We sell a lot of raised beds, and customers keep asking how to start their salads in March. I'd like a wooden cold frame to go on the bed: a floorless box with a glazed lid. The bed measures 1170 x 400 mm outside, with 25 mm walls, so the opening is 1120 x 350. The frame should sit flush on it and not slide off. People work from a path along one long side, usually the north, with the sun coming over the far side. Reckon on 3,000 a year.

Plants need 120 mm of height even at the lowest wall, but keep the path side under 260 mm above the bed so people can reach over. I want at least 0.30 m² of clear glazing, sloping 8 degrees or more so rain runs off. It should lift open with one hand, 15 N at most, to at least 50 degrees, and stay there while both hands are in the soil. If somebody flings it open, it mustn't go right over and rip itself off. Shut, no gap under the lid over 6 mm, because of slugs and draughts. It lives outdoors all year, from -10 to 40 °C, and has to take 150 N of wet snow spread over the lid. One person carries it, so 8 kg at most.

Making cost should stay under 30 euros, timber and fittings included. We're a garden-timber works: we don't work metal, so any metal has to be a stock item, and the assembly crew are seasonal people, not joiners.

**Design reasoning**

**Which way the lid faces**

The path and the sun settle the layout. The glazing should tilt towards the sun, so the far wall is the low one. If I hinge the lid at the high wall, it opens into the gardener's face, so the hinges go on the low far wall. I call the path side the front. The price is that rain runs towards the hinges, and the lid must let it out there.

Heights follow from a board the works can plane and keep flat. A single 210 mm board moves about 4 mm across its width between wet and dry, and cups. Planks of 70 x 15 mm move 1.4 mm each. One course at the back gives 70 mm, too low for the plants; two give 140. Three at the front give 210, and with the lid on top 231 mm. A fourth would pass 260. One plank of difference over the depth gives a slope of 9.9 degrees.

**A box for people who aren't joiners**

The walls are pine planks butted at the corners and screwed to 40 mm square posts inside. Each plank covers one corner and stops 15 mm short of the other, and the next course lies turned over, so no straight seam runs up a corner. All long planks are 1155 mm long and all end planks 385, from one planed section; that serves the cost. Each end has a single 3.5 x 35 screw near mid-width, so the plank can swell freely. The screws from two walls would all but meet inside the post, so they sit 2.5 mm above the middle at one end and 2.5 below at the other. Their pilot holes pass with 2.6 mm between them.

The posts run 20 mm below the walls as feet. Each foot is cut back to 27 mm from the outside of the box, which leaves 2 mm to the bed's wall. A 4.5 mm hole through the foot takes a screw into the bed.

The sloping ends are closed by wedges from the same plank, cut to a line 0.4 mm under the shut lid, so the lid lands on the front plank and not on them. Battens of 40 x 10 mm, stapled inside, tie the courses together.

**A lid light enough for one hand**

Glass is the obvious glazing. At 3 mm the panes alone weigh 2.7 kg, the lid nearly 4 kg, and lifting the front edge takes over 19 N. That fails. Acrylic 2 mm thick weighs 0.87 kg for both panes and brings the lid to about 2.1 kg. The lift is then 20.6 N x 202 / 402 = 10.4 N.

Acrylic grows 0.065 mm per metre and kelvin. One pane of 1106 mm would grow 3.6 mm over 50 K; two of 541.5 mm grow 1.8 mm each, inside 3 mm of room. So there are two panes and a 35 mm centre bar, and nothing is glued to or drilled through the sheet. They are cut by laser as plain rectangles with rounded corners.

The frame members are 38 x 20 mm pine, mitred, with the rebate on the underside. The panes go in from below and lie on 16 x 10 mm beads held by slanted ring-shank nails. Glue alone is weak on the end grain of a mitre, so a 6 x 30 mm dowel and four staples cross each one. The centre bar has 5 mm thick tenons that pass the beads and bear 10 mm deep in the rails. If the bar takes half the snow, 75 N, each tenon sees 37.5 N x 21.4 mm over 146 mm³, or 5.5 MPa, against a bending strength of 16 MPa for C16 pine.

Water on the panes is dammed by the rear rail, so four 8 mm weep holes, centred on the pane's top surface, lead it out through the rail.

The shut lid's front edge lies 6 mm behind the wall's face, so fingers have nothing to hook under. Rather than buy a handle, I rout a finger groove, 10 mm high and 8 deep, into the left stile near the front. There the lift is 20.6 x 202 / 332 = 12.5 N.

**Staying up, and not going over**

A gas strut would hold the lid, but it costs far more than a stick and pulls on small screws in 15 mm pine. A loose stick gets lost. I use a wooden prop, 15 x 8 mm, that turns on a screw in the left wall and folds into a stock screw hook. A wave washer keeps the pivot stiff as the wood shrinks.

Set, the prop holds the lid at 61 degrees and stands 7.5 degrees off square to it. It carries about 8.4 N: the lid's moment of 1.8 Nm over 215 mm. A ramp in the left bead leads its end to a 5 mm shoulder, so it can also be pushed up the last few degrees with the lid lying on it. Folded, its end clears the shut lid by 1 mm. It lies above the rear post, which is why that post stops 7 mm below the wall's top.

To free the prop the lid must rise beyond 61 degrees, so the stop has to sit further on. A 4 mm braided cord on the right comes taut at about 100 degrees. Its upper end is tied to a screw eye that leans towards the pull; its lower loop is held by an M4 bolt right through the plank, with a wide washer on each side and a drop of thread lock in the nut.

The two stock butt hinges have their pins 2 mm above the rear plank. The shut lid therefore bears at the front and doesn't pry on the hinge screws, at the price of a gap along the back.

**Making and assembly**

At 3,000 a year drilling jigs and router templates pay, and moulds don't. Planks, posts and battens are crosscut from planed stock. The planks, and the battens that take a screw, are drilled in jigs; the posts' feet and pilot holes are cut on the router, as are the lid's rebates, mortises and grooves. Loose pieces are dipped in brown oil stain, which leaves no film to upset a fit. The lid frame is dipped after gluing, because glue needs bare wood. Hinges, hook, eye, cord, dowels and fasteners are bought.

The end planks and wedges are set against the posts first, then the long planks, and then all are screwed on. Battens, hook and prop follow. The rails, stiles and bar are glued and stapled as a bare frame, then dipped. Each pane slides into the bar's groove at a slight slant and is laid flat; beads and nails shut it in. The hinges join lid and box, and the cord goes on last.

**Check against the brief**

The model that follows doesn't yet have the catch asked for under Opening or the four foot screws asked for under Flung open, and it can't be released without them.

- Fit on the bed: met. The walls are 1170 x 400 mm, like the bed, and the feet span 1116 x 346 mm in its opening. At the back the hinges stand out about 5 mm, and the top edge of the tilted lid 3.5 mm. On the right the head of the cord's bolt stands out 4 mm.
- Height: met, with 140 mm at the low wall, where plants need 120, and 231 mm over the lid at the front, under the 260.
- Slope: met, 9.9 degrees against 8.
- Clear glazing: met, 2 x 529.5 x 324 mm = 0.34 m², where 0.30 is asked.
- Lift: met, 10.4 N at the front rail and 12.5 N in the groove, of the 15 N allowed.
- Opening: met in still air, at 61 degrees for the 50 asked, but missed in wind. Only the lid's weight holds it on the prop. A 5 m/s wind into the open front gives roughly 8 N at 0.2 m, about the lid's own moment, and can lift it off. The frame must be kept shut in wind. The prop's end also needs a stock catch that locks it to the lid, so that it can pull as well as push; the wind load on the catch has to be worked out, and so has its room when the prop is folded.
- Flung open: to be tested. I estimate a 280 N snatch on the cord. A 16 mm screw at its lower end would hold about 350 N, which is a thin margin, so a bolt goes right through the plank. It tips in its hole, so only about 5 of the plank's 15 mm count: 5 mm x 4 mm x 27 N/mm² = 540 N, nearly twice the snatch. The test must confirm the bolt's size and show that the screw eye holds too. With the lid back on its cord, about 18 N at the front rail tips a loose frame, so the feet must be screwed to the bed. The four screws for that aren't in the model yet and must be added.
- Gaps: met, within 6 mm. The gap narrows to 3 mm along the rear plank, and reaches 5 mm at the right rear corner, where the wedge stops short.
- Snow: to be tested. 150 N is 320 Pa, or about 6 MPa in the pane taken as a strip, which acrylic, with a strength of about 70 MPa, bears. But such a strip would sag some 20 mm, and a test has to show how much the pane's other two edges help. I estimate 13 N along the worst bead nail, against about 60 N of hold. The hinges take half the load, 75 N, or 12.5 N across each of the six screws in the plank.
- Temperature: met, 3 mm of room for 1.8 mm of growth. A pane that creeps fully into the bar's groove still laps 4 mm on the stile.
- Outdoors all year: not shown. Oil stain alone doesn't keep rot out of pine, and the feet reach into the damp bed. A preservative or a more durable timber has to be chosen, with a weatherproof glue, and the zinc plating checked for rust, before release.
- Mass: met. Some 12 litres of pine at 0.45 to 0.5 kg/l, plus panes and fittings, make 6.5 to 7 kg, under the 8 kg.
- Cost: not costed. One plank section, butt joints, the wooden prop and the routed grip all serve it, but timber, fittings and labour must be priced against the 30 euros before release.
- Labour and metal: met. Assembly is screws, one bolt, staples, nails and one glued frame, and all the metal is stock.

design.py (build123d, millimetres) builds the pieces and their assembly, and ends with product, the parts list, where each made piece names the folder of its shop programs. Its other words: bodies: what moves as one, the first standing still; joins: how the copies of a body hold; joints: a tree, each at 0 in the pose drawn; after: joints that move first; holds_by: the pair that keeps a setting, or hand, or load; stops: copies that meet at the end of a range; order: each copy with the way it comes from, and how far; show: about six seconds of the product at work; prop: only held or worked on; slings: cloth or cord fast to two bodies; in_place: wound, tied or threaded where it sits; yearly: how many are made in a year; spec: the ratings, loads, sizes and flows of such a product.

FILE: design.py
"""Pine cold frame for a raised bed: a plank box, a hinged glazed lid, a prop and a check cord."""
from math import asin, atan2, cos, degrees, hypot, radians, sin, tan

from build123d import *


# Box
LENGTH, DEPTH = 1170, 400  # mates with the 1170 x 400 raised bed
PLANK_H, PLANK_T, PLANK_R = 70, 15, 3
BED_WALL, FOOT_PLAY = 25, 2  # the posts end in feet that locate in the bed's 1120 x 350 opening
FOOT_H = 20
FOOT_HOLE = 4.5  # for screwing each foot to the bed's wall from inside
COURSES = [FOOT_H + (n + 0.5) * PLANK_H for n in range(3)]
REAR_TOP, FRONT_TOP = FOOT_H + 2 * PLANK_H, FOOT_H + 3 * PLANK_H
POST_W, POST_R, REAR_POST_H = 40, 2, 153
FRONT_POST_H = 210
FOOT_W = PLANK_T + POST_W - BED_WALL - FOOT_PLAY
SCREW_IN = 36  # wall screws, from the box's corner
STAGGER = 2.5  # one above and one below the plank's middle, so that they pass each other in the post
BATTEN_W, BATTEN_T, BATTEN_Y, BATTEN_DROP = 40, 10, 117, 5
REAR_BATTEN_H = 138
FRONT_BATTEN_H = 200
STAPLE_PITCH, STAPLE_RISE = 18, 12  # pairs of staples hold the battens, a little above each plank's middle
TALL_STAPLE_Z, SHORT_STAPLE_Z = 175, 165  # the pairs that hold the wedges
WEDGE_GAP = 0.4  # the shut lid lies on the front plank, just clear of the wedges

# Lid, the same size as the box
LID_T, LID_R, LID_ANGLE = 20, 1, 61
LID_MAX = 100  # past upright, the lid hangs on the taut cord
FRAME_W, BEAD_W, BEAD_T, BAR_W = 38, 16, 10, 35
LAND = FRAME_W - BEAD_W
PANE_T, PANE_LAP, PANE_ROOM, PANE_R = 2, 6, 1, 3  # each pane stands on the rear rail, with room to grow behind beads and bar
STEP_W, GROOVE_W, STEP_D = PANE_LAP + PANE_ROOM, PANE_LAP + 2 * PANE_ROOM, PANE_T + 0.5
LIGHT_L, LIGHT_W = (LENGTH - BAR_W) / 2 - FRAME_W, DEPTH - 2 * FRAME_W
PANE_L, PANE_W = LIGHT_L + 2 * PANE_LAP, LIGHT_W + 2 * PANE_LAP
TENON_T, TENON_IN, HOUSING_D = 5, 12, 5.3  # the centre bar's tenons pass housings in the long beads and bear in mortises of the rails
MORTISE_L, MORTISE_IN = BAR_W + TENON_T + 0.2, TENON_IN - 0.5
DOWEL_D, DOWEL_L, DOWEL_IN, DOWEL_Z, DOWEL_END = 6, 30, 17, 14, 4  # a glued dowel along the stile crosses each mitre
WEEP_D, WEEP_Z, WEEP_IN = 8, BEAD_T + PANE_T, 22  # weep holes, level with the pane's top, lead the rain out through the rear rail
GRIP_X, GRIP_L, GRIP_D, GRIP_H, GRIP_Z, GRIP_R = 130, 50, 8, 10, 4, 20  # finger groove in the left stile's outer edge, by the prop
FIT = 0.8  # end play of the beads
LONG_BEAD_L, SHORT_BEAD_L, BAR_L = LENGTH - 2 * LAND - FIT, LIGHT_W - FIT, DEPTH - 2 * TENON_IN
SEAT_D, SEAT_L, SEAT_RAMP, SEAT_CHEEK, SEAT_R = 5, 45, 8, 2.5, 3  # in the left bead a ramp leads the prop to a shoulder
NAIL_IN, LONG_NAILS, SHORT_NAILS = 30, (98, 12), (58, 6)  # from the lid's edge; pitch and count
NAIL_SKEW = 50  # the nails slant through the beads into the full thickness of the frame
MITRE_STAPLES, PROUD = (12, 15, 18, 21), 0.2

# Fittings
HINGE_X, HINGE_L, HINGE_RISE, KNUCKLE_R = 420, 40, 2, 2.5
LEAF_W, LEAF_T, LEAF_HOLE, LEAF_SCREWS, HINGE_PIN_R, KNUCKLE_GAP = 20, 1.5, 11, (15, 3), 1, 0.2
PROP_W, PROP_T, PROP_ANGLE = 15, 8, 36.5
PIVOT_Z, PROP_TAIL = 193, 15
WASHER_T, WAVE_T = 0.8, 0.5  # a wave washer keeps the pivot stiff as the wood shrinks
WIRE_D, HOOK_Z, HOOK_OUT, HOOK_UP, HOOK_THREAD = 3, 157, 15, 11, 9
CORD_D, CORD_X, CORD_IN, LOOP_T, KNOT_R = 4, 557, 17, 4.2, 5
EYE_R, EYE_OUT, EYE_THREAD, EYE_SKEW = 4.5, 8, 20, 35  # the cord is knotted to a screw eye that leans toward its pull
ANCHOR_Y, SLACK_W, SLACK_H, SLACK_R = 10, 22, 52, 10  # the cord's lower end, on the right wall
CORD_WASHER = (1.25, 20)  # covers the whole of the cord's lower loop
PIVOT_SCREW = (4.2, 32)  # pan head
ANCHOR_BOLT, ANCHOR_NUT, HEX_W, BOLT_HEAD = (4, 30), (4, 3.2), 7, 2.8  # M4, right through the plank, with its head outside; drawn without threads

# Holes: diameter and depth
WALL_HOLE, WALL_SINK, POST_PILOT = (4, PLANK_T), 7, (2.4, 22)
HINGE_PILOT, RAIL_PILOT, EYE_PILOT, HOOK_PILOT = (2, 12), (2, 19), (2, EYE_THREAD + 0.5), (2, BATTEN_T)
RAIL_BORE, STILE_BORE = (DOWEL_D, LAND - DOWEL_END + 0.5), (DOWEL_D, DOWEL_END + DOWEL_L + 1 - DOWEL_IN + DOWEL_D / 2)
PIVOT_HOLE, BATTEN_PILOT, PLANK_PILOT = (4.5, PROP_T), (3, BATTEN_T), (3, 12.5)
BOLT_HOLE = (4.5, PLANK_T)


def swing(run, rise, clear):
    """Angle of a line from a pivot that passes so far to the left of a point."""
    return degrees(atan2(rise, run) + asin(clear / hypot(run, rise)))


AXIS_Y, AXIS_Z = DEPTH / 2 + KNUCKLE_R, REAR_TOP + HINGE_RISE
SLOPE = swing(AXIS_Y + DEPTH / 2 - PLANK_T + PLANK_R, FRONT_TOP - PLANK_R - AXIS_Z, PLANK_R)
PROP_LEAN = PROP_ANGLE + LID_ANGLE - 90
PROP_MITRE = PROP_LEAN + SEAT_RAMP  # the prop's end lies flat on the ramp
SHOULDER = PROP_W / 2 / cos(radians(PROP_MITRE)) + 0.5  # from the middle of that end
TIP_D = SEAT_D - SHOULDER * sin(radians(SEAT_RAMP))
PIVOT_TO_LID = (AXIS_Y + BATTEN_Y) * sin(radians(LID_ANGLE)) + (AXIS_Z - PIVOT_Z) * cos(radians(LID_ANGLE))
PROP_L = (PIVOT_TO_LID + TIP_D) / cos(radians(PROP_LEAN))
TIP_X = (AXIS_Y + BATTEN_Y - PROP_L * cos(radians(PROP_ANGLE)) + TIP_D * sin(radians(LID_ANGLE))) / cos(radians(LID_ANGLE)) - AXIS_Y
SEAT = Location((TIP_X, 0, TIP_D), (0, -SEAT_RAMP, 0)) * Pos(SHOULDER, 0)
PROP_FOLDED = swing(2 * BATTEN_Y, HOOK_Z - PIVOT_Z, (PROP_W + WIRE_D) / 2)
PROP_OVER = swing(BATTEN_Y + PLANK_T + POST_W - DEPTH / 2, FRONT_POST_H - PIVOT_Z, -PROP_W / 2)


def rim(y):
    """Height of the wedges' top line."""
    return AXIS_Z + (AXIS_Y - y) * tan(radians(SLOPE)) - WEDGE_GAP


TALL_BATTEN_H, SHORT_BATTEN_H = (rim(y) - BATTEN_DROP - FOOT_H for y in (-BATTEN_Y, BATTEN_Y))


def wedge_top(side):
    """The two ends of a wedge's top edge; side is -1 on the left, where it stands behind the front plank."""
    ends = -DEPTH / 2, DEPTH / 2 - PLANK_T
    return [(x, rim(side * x) - REAR_TOP) for x in ends]


def outside(x, z):
    """A hole or fastener in the outer face, y = 0."""
    return Location((x, 0, z), (90, 0, 0))


def inside(x, y, z):
    return Location((x, y, z), (-90, 0, 0))


def under(x, y, turn=0, skew=0):
    return Location((x, y, 0), (180 + skew, 0, turn))


def row(pitch, count):
    return [(n - (count - 1) / 2) * pitch for n in range(count)]


def wall_holes(span):
    return [outside(end * (span / 2 - SCREW_IN), end * STAGGER) for end in (-1, 1)]


def wedge_hole(side):
    return outside(side * (SCREW_IN - DEPTH / 2), PLANK_H / 2 - side * STAGGER)


POST_HOLE_IN, FOOT_HOLE_IN = SCREW_IN - PLANK_T, POST_W - FOOT_W / 2
HINGE_HOLES_X = [x + dx for x in (-HINGE_X, HINGE_X) for dx in row(*LEAF_SCREWS)]
PLANK_HINGE_HOLES = [outside(x, COURSES[1] - AXIS_Z + LEAF_HOLE) for x in HINGE_HOLES_X]  # the second course lies turned over
RAIL_HINGE_HOLES = [outside(x, LEAF_HOLE) for x in HINGE_HOLES_X]
ANCHOR_HOLE = inside(-ANCHOR_Y, PLANK_T, 0)
EYE_HOLE = under(CORD_X, CORD_IN, skew=EYE_SKEW)
DOWELS_X = row(LENGTH - 2 * DOWEL_IN, 2)
STILE_DOWEL_HOLES = [Location((end * (DEPTH / 2 - DOWEL_IN + DOWEL_D / 2), DOWEL_IN, DOWEL_Z), (0, 90 * end, 0)) for end in (-1, 1)]
LIGHTS_X = row(LIGHT_L + BAR_W, 2)
WEEPS_X = [x + dx for x in LIGHTS_X for dx in row(LIGHT_L - 2 * WEEP_IN, 2)]
WEDGE_PIVOT_HOLE = inside(BATTEN_Y, PLANK_T, PIVOT_Z - REAR_TOP)
BATTEN_PIVOT_HOLE, BATTEN_HOOK_HOLE = (inside(0, BATTEN_T / 2, z - FOOT_H) for z in (PIVOT_Z, HOOK_Z))
PROP_HOLE = inside(0, PROP_T / 2, 0)
EDGE, ON_END = (Align.CENTER, Align.MIN, Align.MIN), (Align.CENTER, Align.CENTER, Align.MIN)


def drilled(blank, places, size):
    with BuildPart() as piece:
        add(blank)
        with Locations(*places):
            Hole(size[0] / 2, size[1])
    return piece.part


def make_plank(span):
    """Covers the corner at its -x end and stops short of the other; its outer face is y = 0."""
    with BuildPart() as plank:
        with BuildSketch(Plane.YZ.offset(-span / 2)):
            RectangleRounded(PLANK_T, PLANK_H, PLANK_R, align=(Align.MIN, Align.CENTER))
        extrude(amount=span - PLANK_T)
        with Locations(*wall_holes(span)):
            CounterSinkHole(WALL_HOLE[0] / 2, WALL_SINK / 2, counter_sink_angle=90)
    return plank.part


def make_long_plank():
    return make_plank(LENGTH)


def make_hinge_plank():
    return drilled(make_plank(LENGTH), PLANK_HINGE_HOLES, HINGE_PILOT)


def make_end_plank():
    return make_plank(DEPTH)


def make_cord_plank():
    return drilled(make_plank(DEPTH), [ANCHOR_HOLE], BOLT_HOLE)


def make_wedge(side):
    start, end = wedge_top(side)
    with BuildPart() as wedge:
        with BuildSketch(Plane.YZ.offset(start[0])):
            RectangleRounded(PLANK_T, PLANK_H, PLANK_R, align=Align.MIN)
        extrude(amount=DEPTH - PLANK_T)
        with BuildSketch(Plane.XZ):
            Polygon((start[0], 0), (end[0], 0), end, start, align=None)
        extrude(amount=-PLANK_T, mode=Mode.INTERSECT)
        with Locations(wedge_hole(side)):
            CounterSinkHole(WALL_HOLE[0] / 2, WALL_SINK / 2, counter_sink_angle=90)
    return wedge.part


def make_left_wedge():
    return drilled(make_wedge(-1), [WEDGE_PIVOT_HOLE], PLANK_PILOT)


def make_right_wedge():
    return make_wedge(1)


def make_post(height, courses):
    """The planks lie on its faces x = 0 and y = 0."""
    with BuildPart() as post:
        with BuildSketch():
            RectangleRounded(POST_W, POST_W, POST_R, align=Align.MIN)
        extrude(amount=height)
        with BuildSketch():
            Rectangle(POST_W, POST_W - FOOT_W, align=Align.MIN)
            Rectangle(POST_W - FOOT_W, POST_W, align=Align.MIN)
        extrude(amount=FOOT_H, mode=Mode.SUBTRACT)
        for z in COURSES[:courses]:
            with Locations(outside(POST_HOLE_IN, z - STAGGER), Rot(0, 0, -90) * outside(-POST_HOLE_IN, z + STAGGER)):
                Hole(POST_PILOT[0] / 2, POST_PILOT[1])
        with Locations(outside(FOOT_HOLE_IN, FOOT_H / 2)):
            Hole(FOOT_HOLE / 2)
    return post.part


def make_front_post():
    return make_post(FRONT_POST_H, 3)


def make_rear_post():
    return make_post(REAR_POST_H, 2)


def make_batten(height, slope=0):
    half = BATTEN_W / 2
    rise = half * tan(radians(slope))
    with BuildPart() as batten:
        with BuildSketch(Plane.XZ):
            Polygon((-half, 0), (half, 0), (half, height + rise), (-half, height - rise), align=None)
        extrude(amount=BATTEN_T / 2, both=True)
    return batten.part


def make_front_batten():
    return make_batten(FRONT_BATTEN_H)


def make_rear_batten():
    return make_batten(REAR_BATTEN_H)


def make_tall_batten():
    return make_batten(TALL_BATTEN_H, SLOPE)


def make_short_batten():
    return make_batten(SHORT_BATTEN_H, SLOPE)


def make_prop_batten():
    return drilled(make_tall_batten(), [BATTEN_PIVOT_HOLE], BATTEN_PILOT)


def make_hook_batten():
    return drilled(make_short_batten(), [BATTEN_HOOK_HOLE], HOOK_PILOT)


def make_prop():
    half = PROP_W / 2
    lean = half * tan(radians(PROP_MITRE))
    with BuildPart() as prop:
        with BuildSketch(Plane.XZ):
            Polygon((PROP_TAIL, -half), (PROP_TAIL, half), (-PROP_L - lean, half), (-PROP_L + lean, -half), align=None)
        extrude(amount=PROP_T / 2, both=True)
        with Locations(PROP_HOLE):
            Hole(PIVOT_HOLE[0] / 2)
    return prop.part


def make_member(length):
    """A mitred side of the lid's frame: outer edge y = 0, underside z = 0."""
    with BuildPart() as member:
        with BuildSketch(Plane.YZ):
            RectangleRounded(FRAME_W, LID_T, LID_R, align=Align.MIN)
            with Locations((FRAME_W, 0)):
                Rectangle(BEAD_W, BEAD_T, align=(Align.MAX, Align.MIN), mode=Mode.SUBTRACT)
                Rectangle(STEP_W, BEAD_T + STEP_D, align=(Align.MAX, Align.MIN), mode=Mode.SUBTRACT)
        extrude(amount=length / 2, both=True)
        with BuildSketch():
            Trapezoid(length, FRAME_W, 45, align=(Align.CENTER, Align.MIN))
        extrude(amount=LID_T, mode=Mode.INTERSECT)
    return member.part


def make_rail():
    with BuildPart() as rail:
        add(make_member(LENGTH))
        with BuildSketch(Plane.XZ.offset(-LAND)):
            with Locations((0, BEAD_T - TENON_T / 2)):
                SlotOverall(MORTISE_L, TENON_T)
        extrude(amount=LAND - MORTISE_IN, mode=Mode.SUBTRACT)
        with Locations(*[inside(x, LAND, DOWEL_Z) for x in DOWELS_X]):
            Hole(RAIL_BORE[0] / 2, RAIL_BORE[1])
    return rail.part


def make_front_rail():
    return drilled(make_rail(), [EYE_HOLE], EYE_PILOT)


def make_rear_rail():
    rail = drilled(make_rail(), [outside(x, WEEP_Z) for x in WEEPS_X], (WEEP_D, FRAME_W))
    return drilled(rail, RAIL_HINGE_HOLES, RAIL_PILOT)


def make_stile():
    return drilled(make_member(DEPTH), STILE_DOWEL_HOLES, STILE_BORE)


def make_grip_stile():
    with BuildPart() as stile:
        add(make_stile())
        with BuildSketch(Plane.XY.offset(GRIP_Z)):
            with Locations((GRIP_X, GRIP_D - GRIP_R)):
                SlotCenterToCenter(GRIP_L, 2 * GRIP_R)
        extrude(amount=GRIP_H, mode=Mode.SUBTRACT)
    return stile.part


def make_centre_bar():
    """Its upper shoulders close tight on the rails' lips; the lower ones leave play for the beads."""
    with BuildPart() as bar:
        with BuildSketch(Plane.YZ):
            with Locations((0, BEAD_T)):
                Rectangle(BAR_W, LID_T - BEAD_T, align=(Align.CENTER, Align.MIN))
            with Locations(*[(y, BEAD_T + STEP_D / 2) for y in row(BAR_W - GROOVE_W, 2)]):
                Rectangle(GROOVE_W, STEP_D, mode=Mode.SUBTRACT)
        extrude(amount=LIGHT_W / 2, both=True)
        Box(SHORT_BEAD_L, BAR_W, BEAD_T, align=ON_END)
        with BuildSketch(Plane.XY.offset(BEAD_T)):
            Rectangle(BAR_L, BAR_W)
        extrude(amount=-TENON_T)
    return bar.part


def make_long_bead():
    with BuildPart() as bead:
        Box(LONG_BEAD_L, BEAD_W, BEAD_T, align=EDGE)
        with Locations((0, 0, BEAD_T - HOUSING_D)):
            Box(BAR_W + FIT, BEAD_W, HOUSING_D, align=EDGE, mode=Mode.SUBTRACT)
    return bead.part


def make_right_bead():
    with BuildPart() as bead:
        Box(SHORT_BEAD_L, BEAD_W, BEAD_T, align=EDGE)
    return bead.part


def make_left_bead():
    with BuildPart() as bead:
        add(make_right_bead())
        with BuildSketch(Plane(SEAT)):
            with Locations((0, BEAD_W - SEAT_CHEEK)):
                RectangleRounded(SEAT_L, BEAD_W + SEAT_R, SEAT_R, align=Align.MAX)
        extrude(amount=-BEAD_T, mode=Mode.SUBTRACT)
    return bead.part


def make_pane():
    with BuildPart() as pane:
        with BuildSketch():
            RectangleRounded(PANE_L, PANE_W, PANE_R)
        extrude(amount=PANE_T)
    return pane.part


# Bought parts
def make_screw(d, length, pan=False):
    head = [(0.95 * d, 0), (0.95 * d, 0.5 * d), (0.6 * d, 0.8 * d), (0, 0.8 * d)] if pan else [(d, 0), (0, 0)]
    with BuildPart() as screw:
        with BuildSketch(Plane.XZ):
            Polygon((0, -length), (d / 2, 1.2 * d - length), (d / 2, 0 if pan else -d / 2), *head, align=None)
        revolve(axis=Axis.Z)
        with BuildSketch(Plane.XY.offset(head[-1][1])):
            Rectangle(d, d / 4)
            Rectangle(d / 4, d)
        extrude(amount=-0.35 * d, mode=Mode.SUBTRACT)
    return screw.part


def make_washer(thickness, outer=9, bore=4.3):
    with BuildPart() as washer:
        Cylinder(outer / 2, thickness, align=ON_END)
        Hole(bore / 2)
    return washer.part


def make_bolt(d, length):
    with BuildPart() as bolt:
        with BuildSketch():
            RegularPolygon(HEX_W / 2, 6, major_radius=False)
        extrude(amount=BOLT_HEAD)
        with Locations((0, 0, -length)):
            Cylinder(d / 2, length, align=ON_END)
    return bolt.part


def make_nut(bore, height):
    with BuildPart() as nut:
        with BuildSketch():
            RegularPolygon(HEX_W / 2, 6, major_radius=False)
            Circle(bore / 2, mode=Mode.SUBTRACT)
        extrude(amount=height)
    return nut.part


def make_staple(crown, leg, wire=0.8):
    with BuildPart() as staple:
        with Locations((0, 0, PROUD - leg)):
            Box(crown, wire, leg, align=ON_END)
            Box(crown - 2 * wire, wire, leg - wire, align=ON_END, mode=Mode.SUBTRACT)
    return staple.part


def make_nail(d=1.4, length=25, head=2.4):
    with BuildPart() as nail:
        with Locations((0, 0, -length)):
            Cylinder(d / 2, length, align=ON_END)
        Cylinder(head / 2, 2 * PROUD)
    return nail.part


def make_dowel():
    with BuildPart() as dowel:
        Cylinder((DOWEL_D - 0.1) / 2, DOWEL_L, align=ON_END)
        chamfer(dowel.edges().filter_by(GeomType.CIRCLE), 0.5)
    return dowel.part


def make_leaf(knuckles, pinned):
    """Half of a five-knuckle hinge about x; the leaf runs up z, and lies on wood at y = -KNUCKLE_R."""
    pitch = HINGE_L / 5
    with BuildPart() as leaf:
        with Locations((0, -KNUCKLE_R, KNUCKLE_R + KNUCKLE_GAP)):
            Box(HINGE_L, LEAF_T, LEAF_W - KNUCKLE_R - KNUCKLE_GAP, align=EDGE)
        with BuildSketch(*[Plane.YZ.offset(x) for x in row(2 * pitch, knuckles)]):
            with Locations((-KNUCKLE_R, 0)):
                Rectangle(LEAF_T, LEAF_W, align=Align.MIN)
            Circle(KNUCKLE_R)
            if not pinned:
                Circle(HINGE_PIN_R + 0.05, mode=Mode.SUBTRACT)
        extrude(amount=(pitch - KNUCKLE_GAP) / 2, both=True)
        if pinned:
            Cylinder(HINGE_PIN_R, HINGE_L, rotation=(0, 90, 0))
        with Locations(*[inside(x, LEAF_T - KNUCKLE_R, LEAF_HOLE) for x in row(*LEAF_SCREWS)]):
            CounterSinkHole(1.6, 3, counter_sink_angle=90)
    return leaf.part


def make_hook():
    with BuildPart() as hook:
        with BuildLine(Plane.YZ):
            FilletPolyline((0, -HOOK_THREAD), (0, HOOK_OUT), (-HOOK_UP, HOOK_OUT), radius=2)
        with BuildSketch(Plane.XY.offset(-HOOK_THREAD)):
            Circle(WIRE_D / 2)
        sweep()
    return hook.part


def make_screw_eye():
    with BuildPart() as eye:
        with Locations((0, 0, -EYE_THREAD)):
            Cylinder(WIRE_D / 2, EYE_THREAD + EYE_OUT - EYE_R, align=ON_END)
        with Locations((0, 0, EYE_OUT)):
            Torus(EYE_R, WIRE_D / 2, rotation=(0, 90, 0))
    return eye.part


def make_cord():
    """Hangs from the screw eye with its slack in a bight beside the wall's bolt; each end is a knotted loop."""
    upper = Location((EYE * Pos(0, 0, EYE_OUT)).position - (0, 0, EYE_R), (90, 0, 0))
    lower = WALL_ANCHOR * Pos(0, 0, LOOP_T / 2)
    upper_r, lower_r = ((d + LOOP_T) / 2 for d in (WIRE_D, ANCHOR_BOLT[0]))
    start, end, bight = upper.position - (0, 0, upper_r), lower.position - (0, 0, lower_r), lower.position - (0, 0, SLACK_H)
    with BuildPart() as cord:
        with BuildLine():
            FilletPolyline(start, bight + (0, SLACK_W, 0), bight, end, radius=SLACK_R)
        with BuildSketch(Plane(start, z_dir=bight + (0, SLACK_W, 0) - start)):
            Circle(CORD_D / 2)
        sweep()
        for loop, radius in ((upper, upper_r), (lower, lower_r)):
            with Locations(loop):
                Torus(radius, LOOP_T / 2)
        with Locations(upper.position - (KNOT_R + LOOP_T / 2, 0, 0), lower.position - (KNOT_R - CORD_D / 2, 0, CORD_WASHER[1] / 2 + KNOT_R)):
            Sphere(KNOT_R)  # the knots
    return cord.part

# Places. Each wall and each side of the lid has x along it and y pointing inward.
SPANS = [LENGTH, DEPTH] * 2
WALLS = FRONT, RIGHT, REAR, LEFT = [Rot(0, 0, 90 * n) * Pos(0, -SPANS[n - 1] / 2) for n in range(4)]
LID_HINGE = Location((0, AXIS_Y, AXIS_Z), (-LID_ANGLE, 0, 0))
LID = LID_HINGE * Pos(0, -AXIS_Y)
SIDES = LID_FRONT, LID_RIGHT, LID_REAR, LID_LEFT = [LID * wall for wall in WALLS]
CORNERS = [wall * Pos(PLANK_T - span / 2, PLANK_T) for wall, span in zip(WALLS, SPANS)]
COURSE = [Location((0, 0, z), (0, 180 * n, 0)) for n, z in enumerate(COURSES)]  # the corners change hand from course to course
RIGHT_WEDGE, LEFT_WEDGE = (wall * Pos(0, 0, REAR_TOP) for wall in (RIGHT, LEFT))
PIVOT = LEFT * Pos(BATTEN_Y, PLANK_T + BATTEN_T, PIVOT_Z)
EYE, WALL_ANCHOR = LID_FRONT * EYE_HOLE, RIGHT * COURSE[1] * ANCHOR_HOLE
BOLT_SEAT = RIGHT * COURSE[1] * outside(-ANCHOR_Y, 0)


def batten_at(x, turn=0):
    return Location((x, PLANK_T + BATTEN_T / 2, FOOT_H), (0, 0, turn))

def wall_screws(wall, span, courses):
    return [wall * course * hole for course in COURSE[:courses] for hole in wall_holes(span)]


def staples(wall, x, *top):
    heights = [z + STAPLE_RISE for z in COURSES[:2]] + list(top)
    return [wall * inside(x + dx, PLANK_T + BATTEN_T, z) for z in heights for dx in row(STAPLE_PITCH, 2)]


WALL_SCREWS = [wall_screws(FRONT, LENGTH, 3), wall_screws(RIGHT, DEPTH, 2) + [RIGHT_WEDGE * wedge_hole(1)],
               wall_screws(REAR, LENGTH, 2), wall_screws(LEFT, DEPTH, 2) + [LEFT_WEDGE * wedge_hole(-1)]]
BATTEN_STAPLES = [staples(FRONT, 0, COURSES[2]), staples(RIGHT, -BATTEN_Y, TALL_STAPLE_Z) + staples(RIGHT, BATTEN_Y, SHORT_STAPLE_Z),
                  staples(REAR, 0), staples(LEFT, BATTEN_Y, TALL_STAPLE_Z) + staples(LEFT, -BATTEN_Y, SHORT_STAPLE_Z)]
NAILS = [[side * under(x, NAIL_IN, skew=NAIL_SKEW) for x in row(*nails)] for side, nails in zip(SIDES, [LONG_NAILS, SHORT_NAILS] * 2)]

if __name__ == "__main__":
    long_plank, end_plank, front_post, rear_post = make_long_plank(), make_end_plank(), make_front_post(), make_rear_post()
    dowel, long_bead, pane, washer, nail = make_dowel(), make_long_bead(), make_pane(), make_washer(WASHER_T), make_nail()
    wall_screw, hinge_screw, rail_screw = make_screw(3.5, 35), make_screw(3, 13), make_screw(3, 20)
    batten_staple, mitre_staple = make_staple(6, 22), make_staple(10, 10)
    wall_leaf, lid_leaf, cord_washer = make_leaf(3, True), make_leaf(2, False), make_washer(*CORD_WASHER)
    assembly = Compound(children=[
        *[corner * front_post for corner in CORNERS[:2]],  # Front post
        *[corner * rear_post for corner in CORNERS[2:]],  # Rear post
        *[FRONT * course * long_plank for course in COURSE],  # Long plank
        REAR * COURSE[0] * long_plank,  # Long plank-4
        REAR * COURSE[1] * make_hinge_plank(),  # Hinge plank-1
        *[LEFT * course * end_plank for course in COURSE[:2]],  # End plank
        RIGHT * COURSE[0] * end_plank,  # End plank-3
        RIGHT * COURSE[1] * make_cord_plank(),  # Cord plank-1
        LEFT_WEDGE * make_left_wedge(),  # Left wedge-1
        RIGHT_WEDGE * make_right_wedge(),  # Right wedge-1
        *[place * wall_screw for wall in WALL_SCREWS for place in wall],  # Wall screw
        FRONT * batten_at(0) * make_front_batten(),  # Front batten-1
        REAR * batten_at(0) * make_rear_batten(),  # Rear batten-1
        LEFT * batten_at(BATTEN_Y) * make_prop_batten(),  # Prop batten-1
        LEFT * batten_at(-BATTEN_Y) * make_hook_batten(),  # Hook batten-1
        RIGHT * batten_at(-BATTEN_Y, 180) * make_tall_batten(),  # Tall batten-1
        RIGHT * batten_at(BATTEN_Y, 180) * make_short_batten(),  # Short batten-1
        *[place * batten_staple for wall in BATTEN_STAPLES for place in wall],  # Batten staple
        LEFT * batten_at(-BATTEN_Y) * BATTEN_HOOK_HOLE * make_hook(),  # Hook-1
        PIVOT * Location((0, WASHER_T + PROP_T / 2, 0), (0, PROP_ANGLE, 0)) * make_prop(),  # Prop-1
        *[PIVOT * inside(0, y, 0) * washer for y in (0, WASHER_T + PROP_T)],  # Washer
        PIVOT * inside(0, 2 * WASHER_T + PROP_T, 0) * make_washer(WAVE_T),  # Wave washer-1
        PIVOT * inside(0, 2 * WASHER_T + PROP_T + WAVE_T, 0) * make_screw(*PIVOT_SCREW, pan=True),  # Pivot screw-1
        LID_FRONT * make_front_rail(),  # Front rail-1
        LID_REAR * make_rear_rail(),  # Rear rail-1
        LID_RIGHT * make_stile(),  # Stile-1
        LID_LEFT * make_grip_stile(),  # Grip stile-1
        *[side * inside(x, DOWEL_END, DOWEL_Z) * dowel for side in (LID_FRONT, LID_REAR) for x in DOWELS_X],  # Dowel
        *[side * under(s - span / 2, s, 45) * mitre_staple for side, span in zip(SIDES, SPANS) for s in MITRE_STAPLES],  # Mitre staple
        LID * Rot(0, 0, 90) * make_centre_bar(),  # Centre bar-1
        *[LID * Pos(x, PANE_ROOM, BEAD_T) * pane for x in LIGHTS_X],  # Pane
        *[side * Pos(0, LAND) * long_bead for side in (LID_FRONT, LID_REAR)],  # Long bead
        LID_RIGHT * Pos(0, LAND) * make_right_bead(),  # Right bead-1
        LID_LEFT * Pos(0, LAND) * make_left_bead(),  # Left bead-1
        *[place * nail for side in NAILS for place in side],  # Nail
        *[Location((x, AXIS_Y, AXIS_Z), (0, 180, 0)) * wall_leaf for x in (-HINGE_X, HINGE_X)],  # Wall leaf
        *[LID_HINGE * Pos(x, 0) * lid_leaf for x in (-HINGE_X, HINGE_X)],  # Lid leaf
        *[REAR * COURSE[1] * hole * Pos(0, 0, LEAF_T) * hinge_screw for hole in PLANK_HINGE_HOLES],  # Hinge screw
        *[LID_REAR * hole * Pos(0, 0, LEAF_T) * rail_screw for hole in RAIL_HINGE_HOLES],  # Rail screw
        make_cord(),  # Cord-1
        EYE * make_screw_eye(),  # Screw eye-1
        *[place * cord_washer for place in (BOLT_SEAT, WALL_ANCHOR * Pos(0, 0, LOOP_T))],  # Cord washer
        BOLT_SEAT * Pos(0, 0, CORD_WASHER[0]) * make_bolt(*ANCHOR_BOLT),  # Anchor bolt-1
        WALL_ANCHOR * Pos(0, 0, LOOP_T + CORD_WASHER[0]) * make_nut(*ANCHOR_NUT),  # Anchor nut-1
    ])


def copies(name, last, first=1):
    return [f"{name}-{n}" for n in range(first, last + 1)]


def put(way, *names):
    return {"put": list(names), "from": list(way), "travel": 60}


def by_side(name, places):
    """One step for the fasteners of each wall, or of each side of the lid."""
    ends = [sum(map(len, places[:n])) for n in range(5)]
    return [put(Plane(places[n][0]).z_dir, *copies(name, ends[n + 1], ends[n] + 1)) for n in range(4)]


def glaze(name, side):
    """A pane goes up into the finished frame at a slight slant, slides into the bar's groove and is laid flat."""
    groove = (LID * Pos(side * BAR_W / 2, 0, BEAD_T)).position
    return {"put": [name], "turn": {"at": groove, "axis": BEHIND, "angle": side * 0.5}, "path": [[side * STEP_W, 0, 0], list(60 * BELOW)]}


def plated(name, thread=0):
    threads = [{"male": True, "d": WIRE_D, "pitch": -1.3, "from": [0, 0, 0], "to": [0, 0, -thread]}] if thread else []
    return {"bought": f"{name}, zinc plated", "finish": "zinc steel", "material": "steel", "threads": threads}


OUT = [-Plane(wall).y_dir for wall in WALLS]
BELOW, BEHIND = -Plane(LID).z_dir, Plane(LID).y_dir
WOODEN = ["Front post", "Rear post", "Long plank", "Hinge plank", "End plank", "Cord plank", "Left wedge", "Right wedge",
          "Front batten", "Rear batten", "Prop batten", "Hook batten", "Tall batten", "Short batten", "Prop",
          "Front rail", "Rear rail", "Stile", "Grip stile", "Centre bar", "Long bead", "Left bead", "Right bead"]
RAILS, UPRIGHTS = ["Front rail-1", "Rear rail-1"], ["Stile-1", "Grip stile-1", "Centre bar-1"]
LID_STEPS = [  # the frame is glued up bare, stapled and dipped, and then glazed
    {"put": ["Rear rail-1"]}, put(-BEHIND, "Dowel-3", "Dowel-4"), put(-BEHIND, *UPRIGHTS), put(-BEHIND, "Dowel-1", "Dowel-2"),
    put(-BEHIND, "Front rail-1"), put(BELOW, *copies("Mitre staple", 4 * len(MITRE_STAPLES))), glaze("Pane-1", -1), glaze("Pane-2", 1),
    put(BELOW, "Long bead-1", "Long bead-2"), put(BELOW, "Left bead-1", "Right bead-1"), *by_side("Nail", NAILS),
    put(Plane(EYE).z_dir, "Screw eye-1"),
]
SHUT, RAISED = SLOPE - LID_ANGLE, LID_MAX - LID_ANGLE
FOLDED, OVER = PROP_FOLDED - PROP_ANGLE, PROP_OVER - PROP_ANGLE

product = {
    "name": "Wooden cold frame",
    "yearly": 3000,
    "pieces": {
        **{name: {"folder": name.lower().replace(" ", "_"), "material": "pine", "finish": "walnut"} for name in WOODEN},  # pine under a walnut-brown stain
        "Pane": {"folder": "pane", "material": "acrylic", "finish": "#c4bff0 clear"},
        "Wall screw": {"bought": "WOOD 3.5x35"},
        "Hinge screw": {"bought": "WOOD 3x13"},
        "Rail screw": {"bought": "WOOD 3x20"},
        "Pivot screw": {"bought": "TAPPING 4.2x32"},
        "Anchor bolt": {"bought": "ISO4017 M4x30"},
        "Anchor nut": {"bought": "ISO4032 M4"},
        "Washer": {"bought": "ISO7089 M4"},
        "Wave washer": {"bought": "DIN137 M4"},
        "Cord washer": plated("mudguard washer 4.3 x 20 x 1.25"),
        "Dowel": {"bought": "fluted beech dowel 6 x 30", "finish": "beech", "material": "beech"},  # drawn without its flutes
        "Batten staple": plated("staple 6 x 22"),
        "Mitre staple": plated("staple 10 x 10"),
        "Nail": plated("ring-shank nail 1.4 x 25"),  # drawn without its rings
        "Wall leaf": plated("butt hinge 40 x 40"),
        "Lid leaf": plated("butt hinge 40 x 40"),
        "Hook": plated("square screw hook 3 x 25", HOOK_THREAD),
        "Screw eye": plated("screw eye 20 x 6 x 3", EYE_THREAD),
        "Cord": {"bought": "braided polyester cord 4 mm", "finish": "black fabric", "material": "fabric"},
    },
    "bodies": {
        "box": ["Front post-1"],
        "lid": [name for step in LID_STEPS for name in step["put"]] + copies("Lid leaf", 2) + copies("Rail screw", len(HINGE_HOLES_X)),
        "prop": ["Prop-1"],
    },
    "joins": [*[[rail, other, "glue"] for rail in RAILS for other in UPRIGHTS],
              *[[f"Dowel-{n + 1}", other, "glue"] for n, stile in enumerate((1, 0, 0, 1)) for other in (RAILS[n // 2], UPRIGHTS[stile])],
              # the panes lie on these, and are shut in by the lips, beads and grooves with room to grow
              *[[pane, other, "rests"] for pane in copies("Pane", 2) for other in ("Rear rail-1", "Long bead-1", "Long bead-2", "Centre bar-1")],
              ["Anchor nut-1", "Anchor bolt-1", "glue"],  # thread lock
              ["Cord-1", "Anchor bolt-1", "tie"], ["Cord-1", "Screw eye-1", "tie"]],
    "joints": [
        {"name": "lid", "type": "hinge", "on": "box", "moves": "lid", "at": [0, AXIS_Y, AXIS_Z], "axis": [-1, 0, 0],
         "range": [SHUT, RAISED], "after": {"prop": FOLDED}, "holds_by": ["Prop-1", "Left bead-1"]},
        {"name": "prop", "type": "hinge", "on": "box", "moves": "prop", "at": PIVOT.position, "axis": [1, 0, 0],
         "range": [FOLDED, OVER], "after": {"lid": RAISED}, "holds_by": ["Washer-2", "Prop-1"]},
    ],
    "stops": [{"joint": "lid", "at": SHUT, "between": ["Front rail-1", "Long plank-3"]},
              {"joint": "prop", "at": FOLDED, "between": ["Prop-1", "Hook-1"]},
              {"joint": "prop", "at": OVER, "between": ["Prop-1", "Front post-1"]}],
    "slings": [["Cord-1", "box", "lid"]],
    "order": [
        {"put": copies("Front post", 2) + copies("Rear post", 2)},
        *[put(OUT[3], name) for name in ("End plank-1", "End plank-2", "Left wedge-1")],
        *[put(OUT[1], name) for name in ("End plank-3", "Cord plank-1", "Right wedge-1")],
        *[put(OUT[0], name) for name in copies("Long plank", 3)],
        *[put(OUT[2], name) for name in ("Long plank-4", "Hinge plank-1")],
        *by_side("Wall screw", WALL_SCREWS),
        put(OUT[2], "Front batten-1"), put(OUT[3], "Tall batten-1", "Short batten-1"),
        put(OUT[0], "Rear batten-1"), put(OUT[1], "Prop batten-1", "Hook batten-1"),
        *by_side("Batten staple", BATTEN_STAPLES),
        *[put(OUT[1], name) for name in ("Hook-1", "Washer-1", "Prop-1", "Washer-2", "Wave washer-1", "Pivot screw-1")],
        {"group": "lid", "steps": [*LID_STEPS, *[put(BEHIND, f"Lid leaf-{n}", f"Wall leaf-{n}") for n in (1, 2)],
                                   put(BEHIND, *copies("Rail screw", len(HINGE_HOLES_X)))]},
        put(-BELOW, "@lid"),
        put(OUT[2], *copies("Hinge screw", len(HINGE_HOLES_X))),
        put(OUT[1], "Cord washer-1"), put(OUT[1], "Anchor bolt-1"),
        {"put": ["Cord-1"], "in_place": "tied"},
        put(OUT[3], "Cord washer-2"), put(OUT[3], "Anchor nut-1"),
    ],
    "show": [{"move": {"lid": RAISED}, "seconds": 0.8}, {"move": {"prop": FOLDED}, "seconds": 0.7}, {"move": {"lid": SHUT}, "seconds": 1.6},
             {"move": {"lid": RAISED}, "seconds": 1.6}, {"move": {"prop": 0}, "seconds": 0.7}, {"move": {"lid": 0}, "seconds": 0.8}],
    "spec": {"size": [LENGTH + CORD_WASHER[0] + BOLT_HEAD, None, None], "grams": 6480},  # over the bolt's head
}
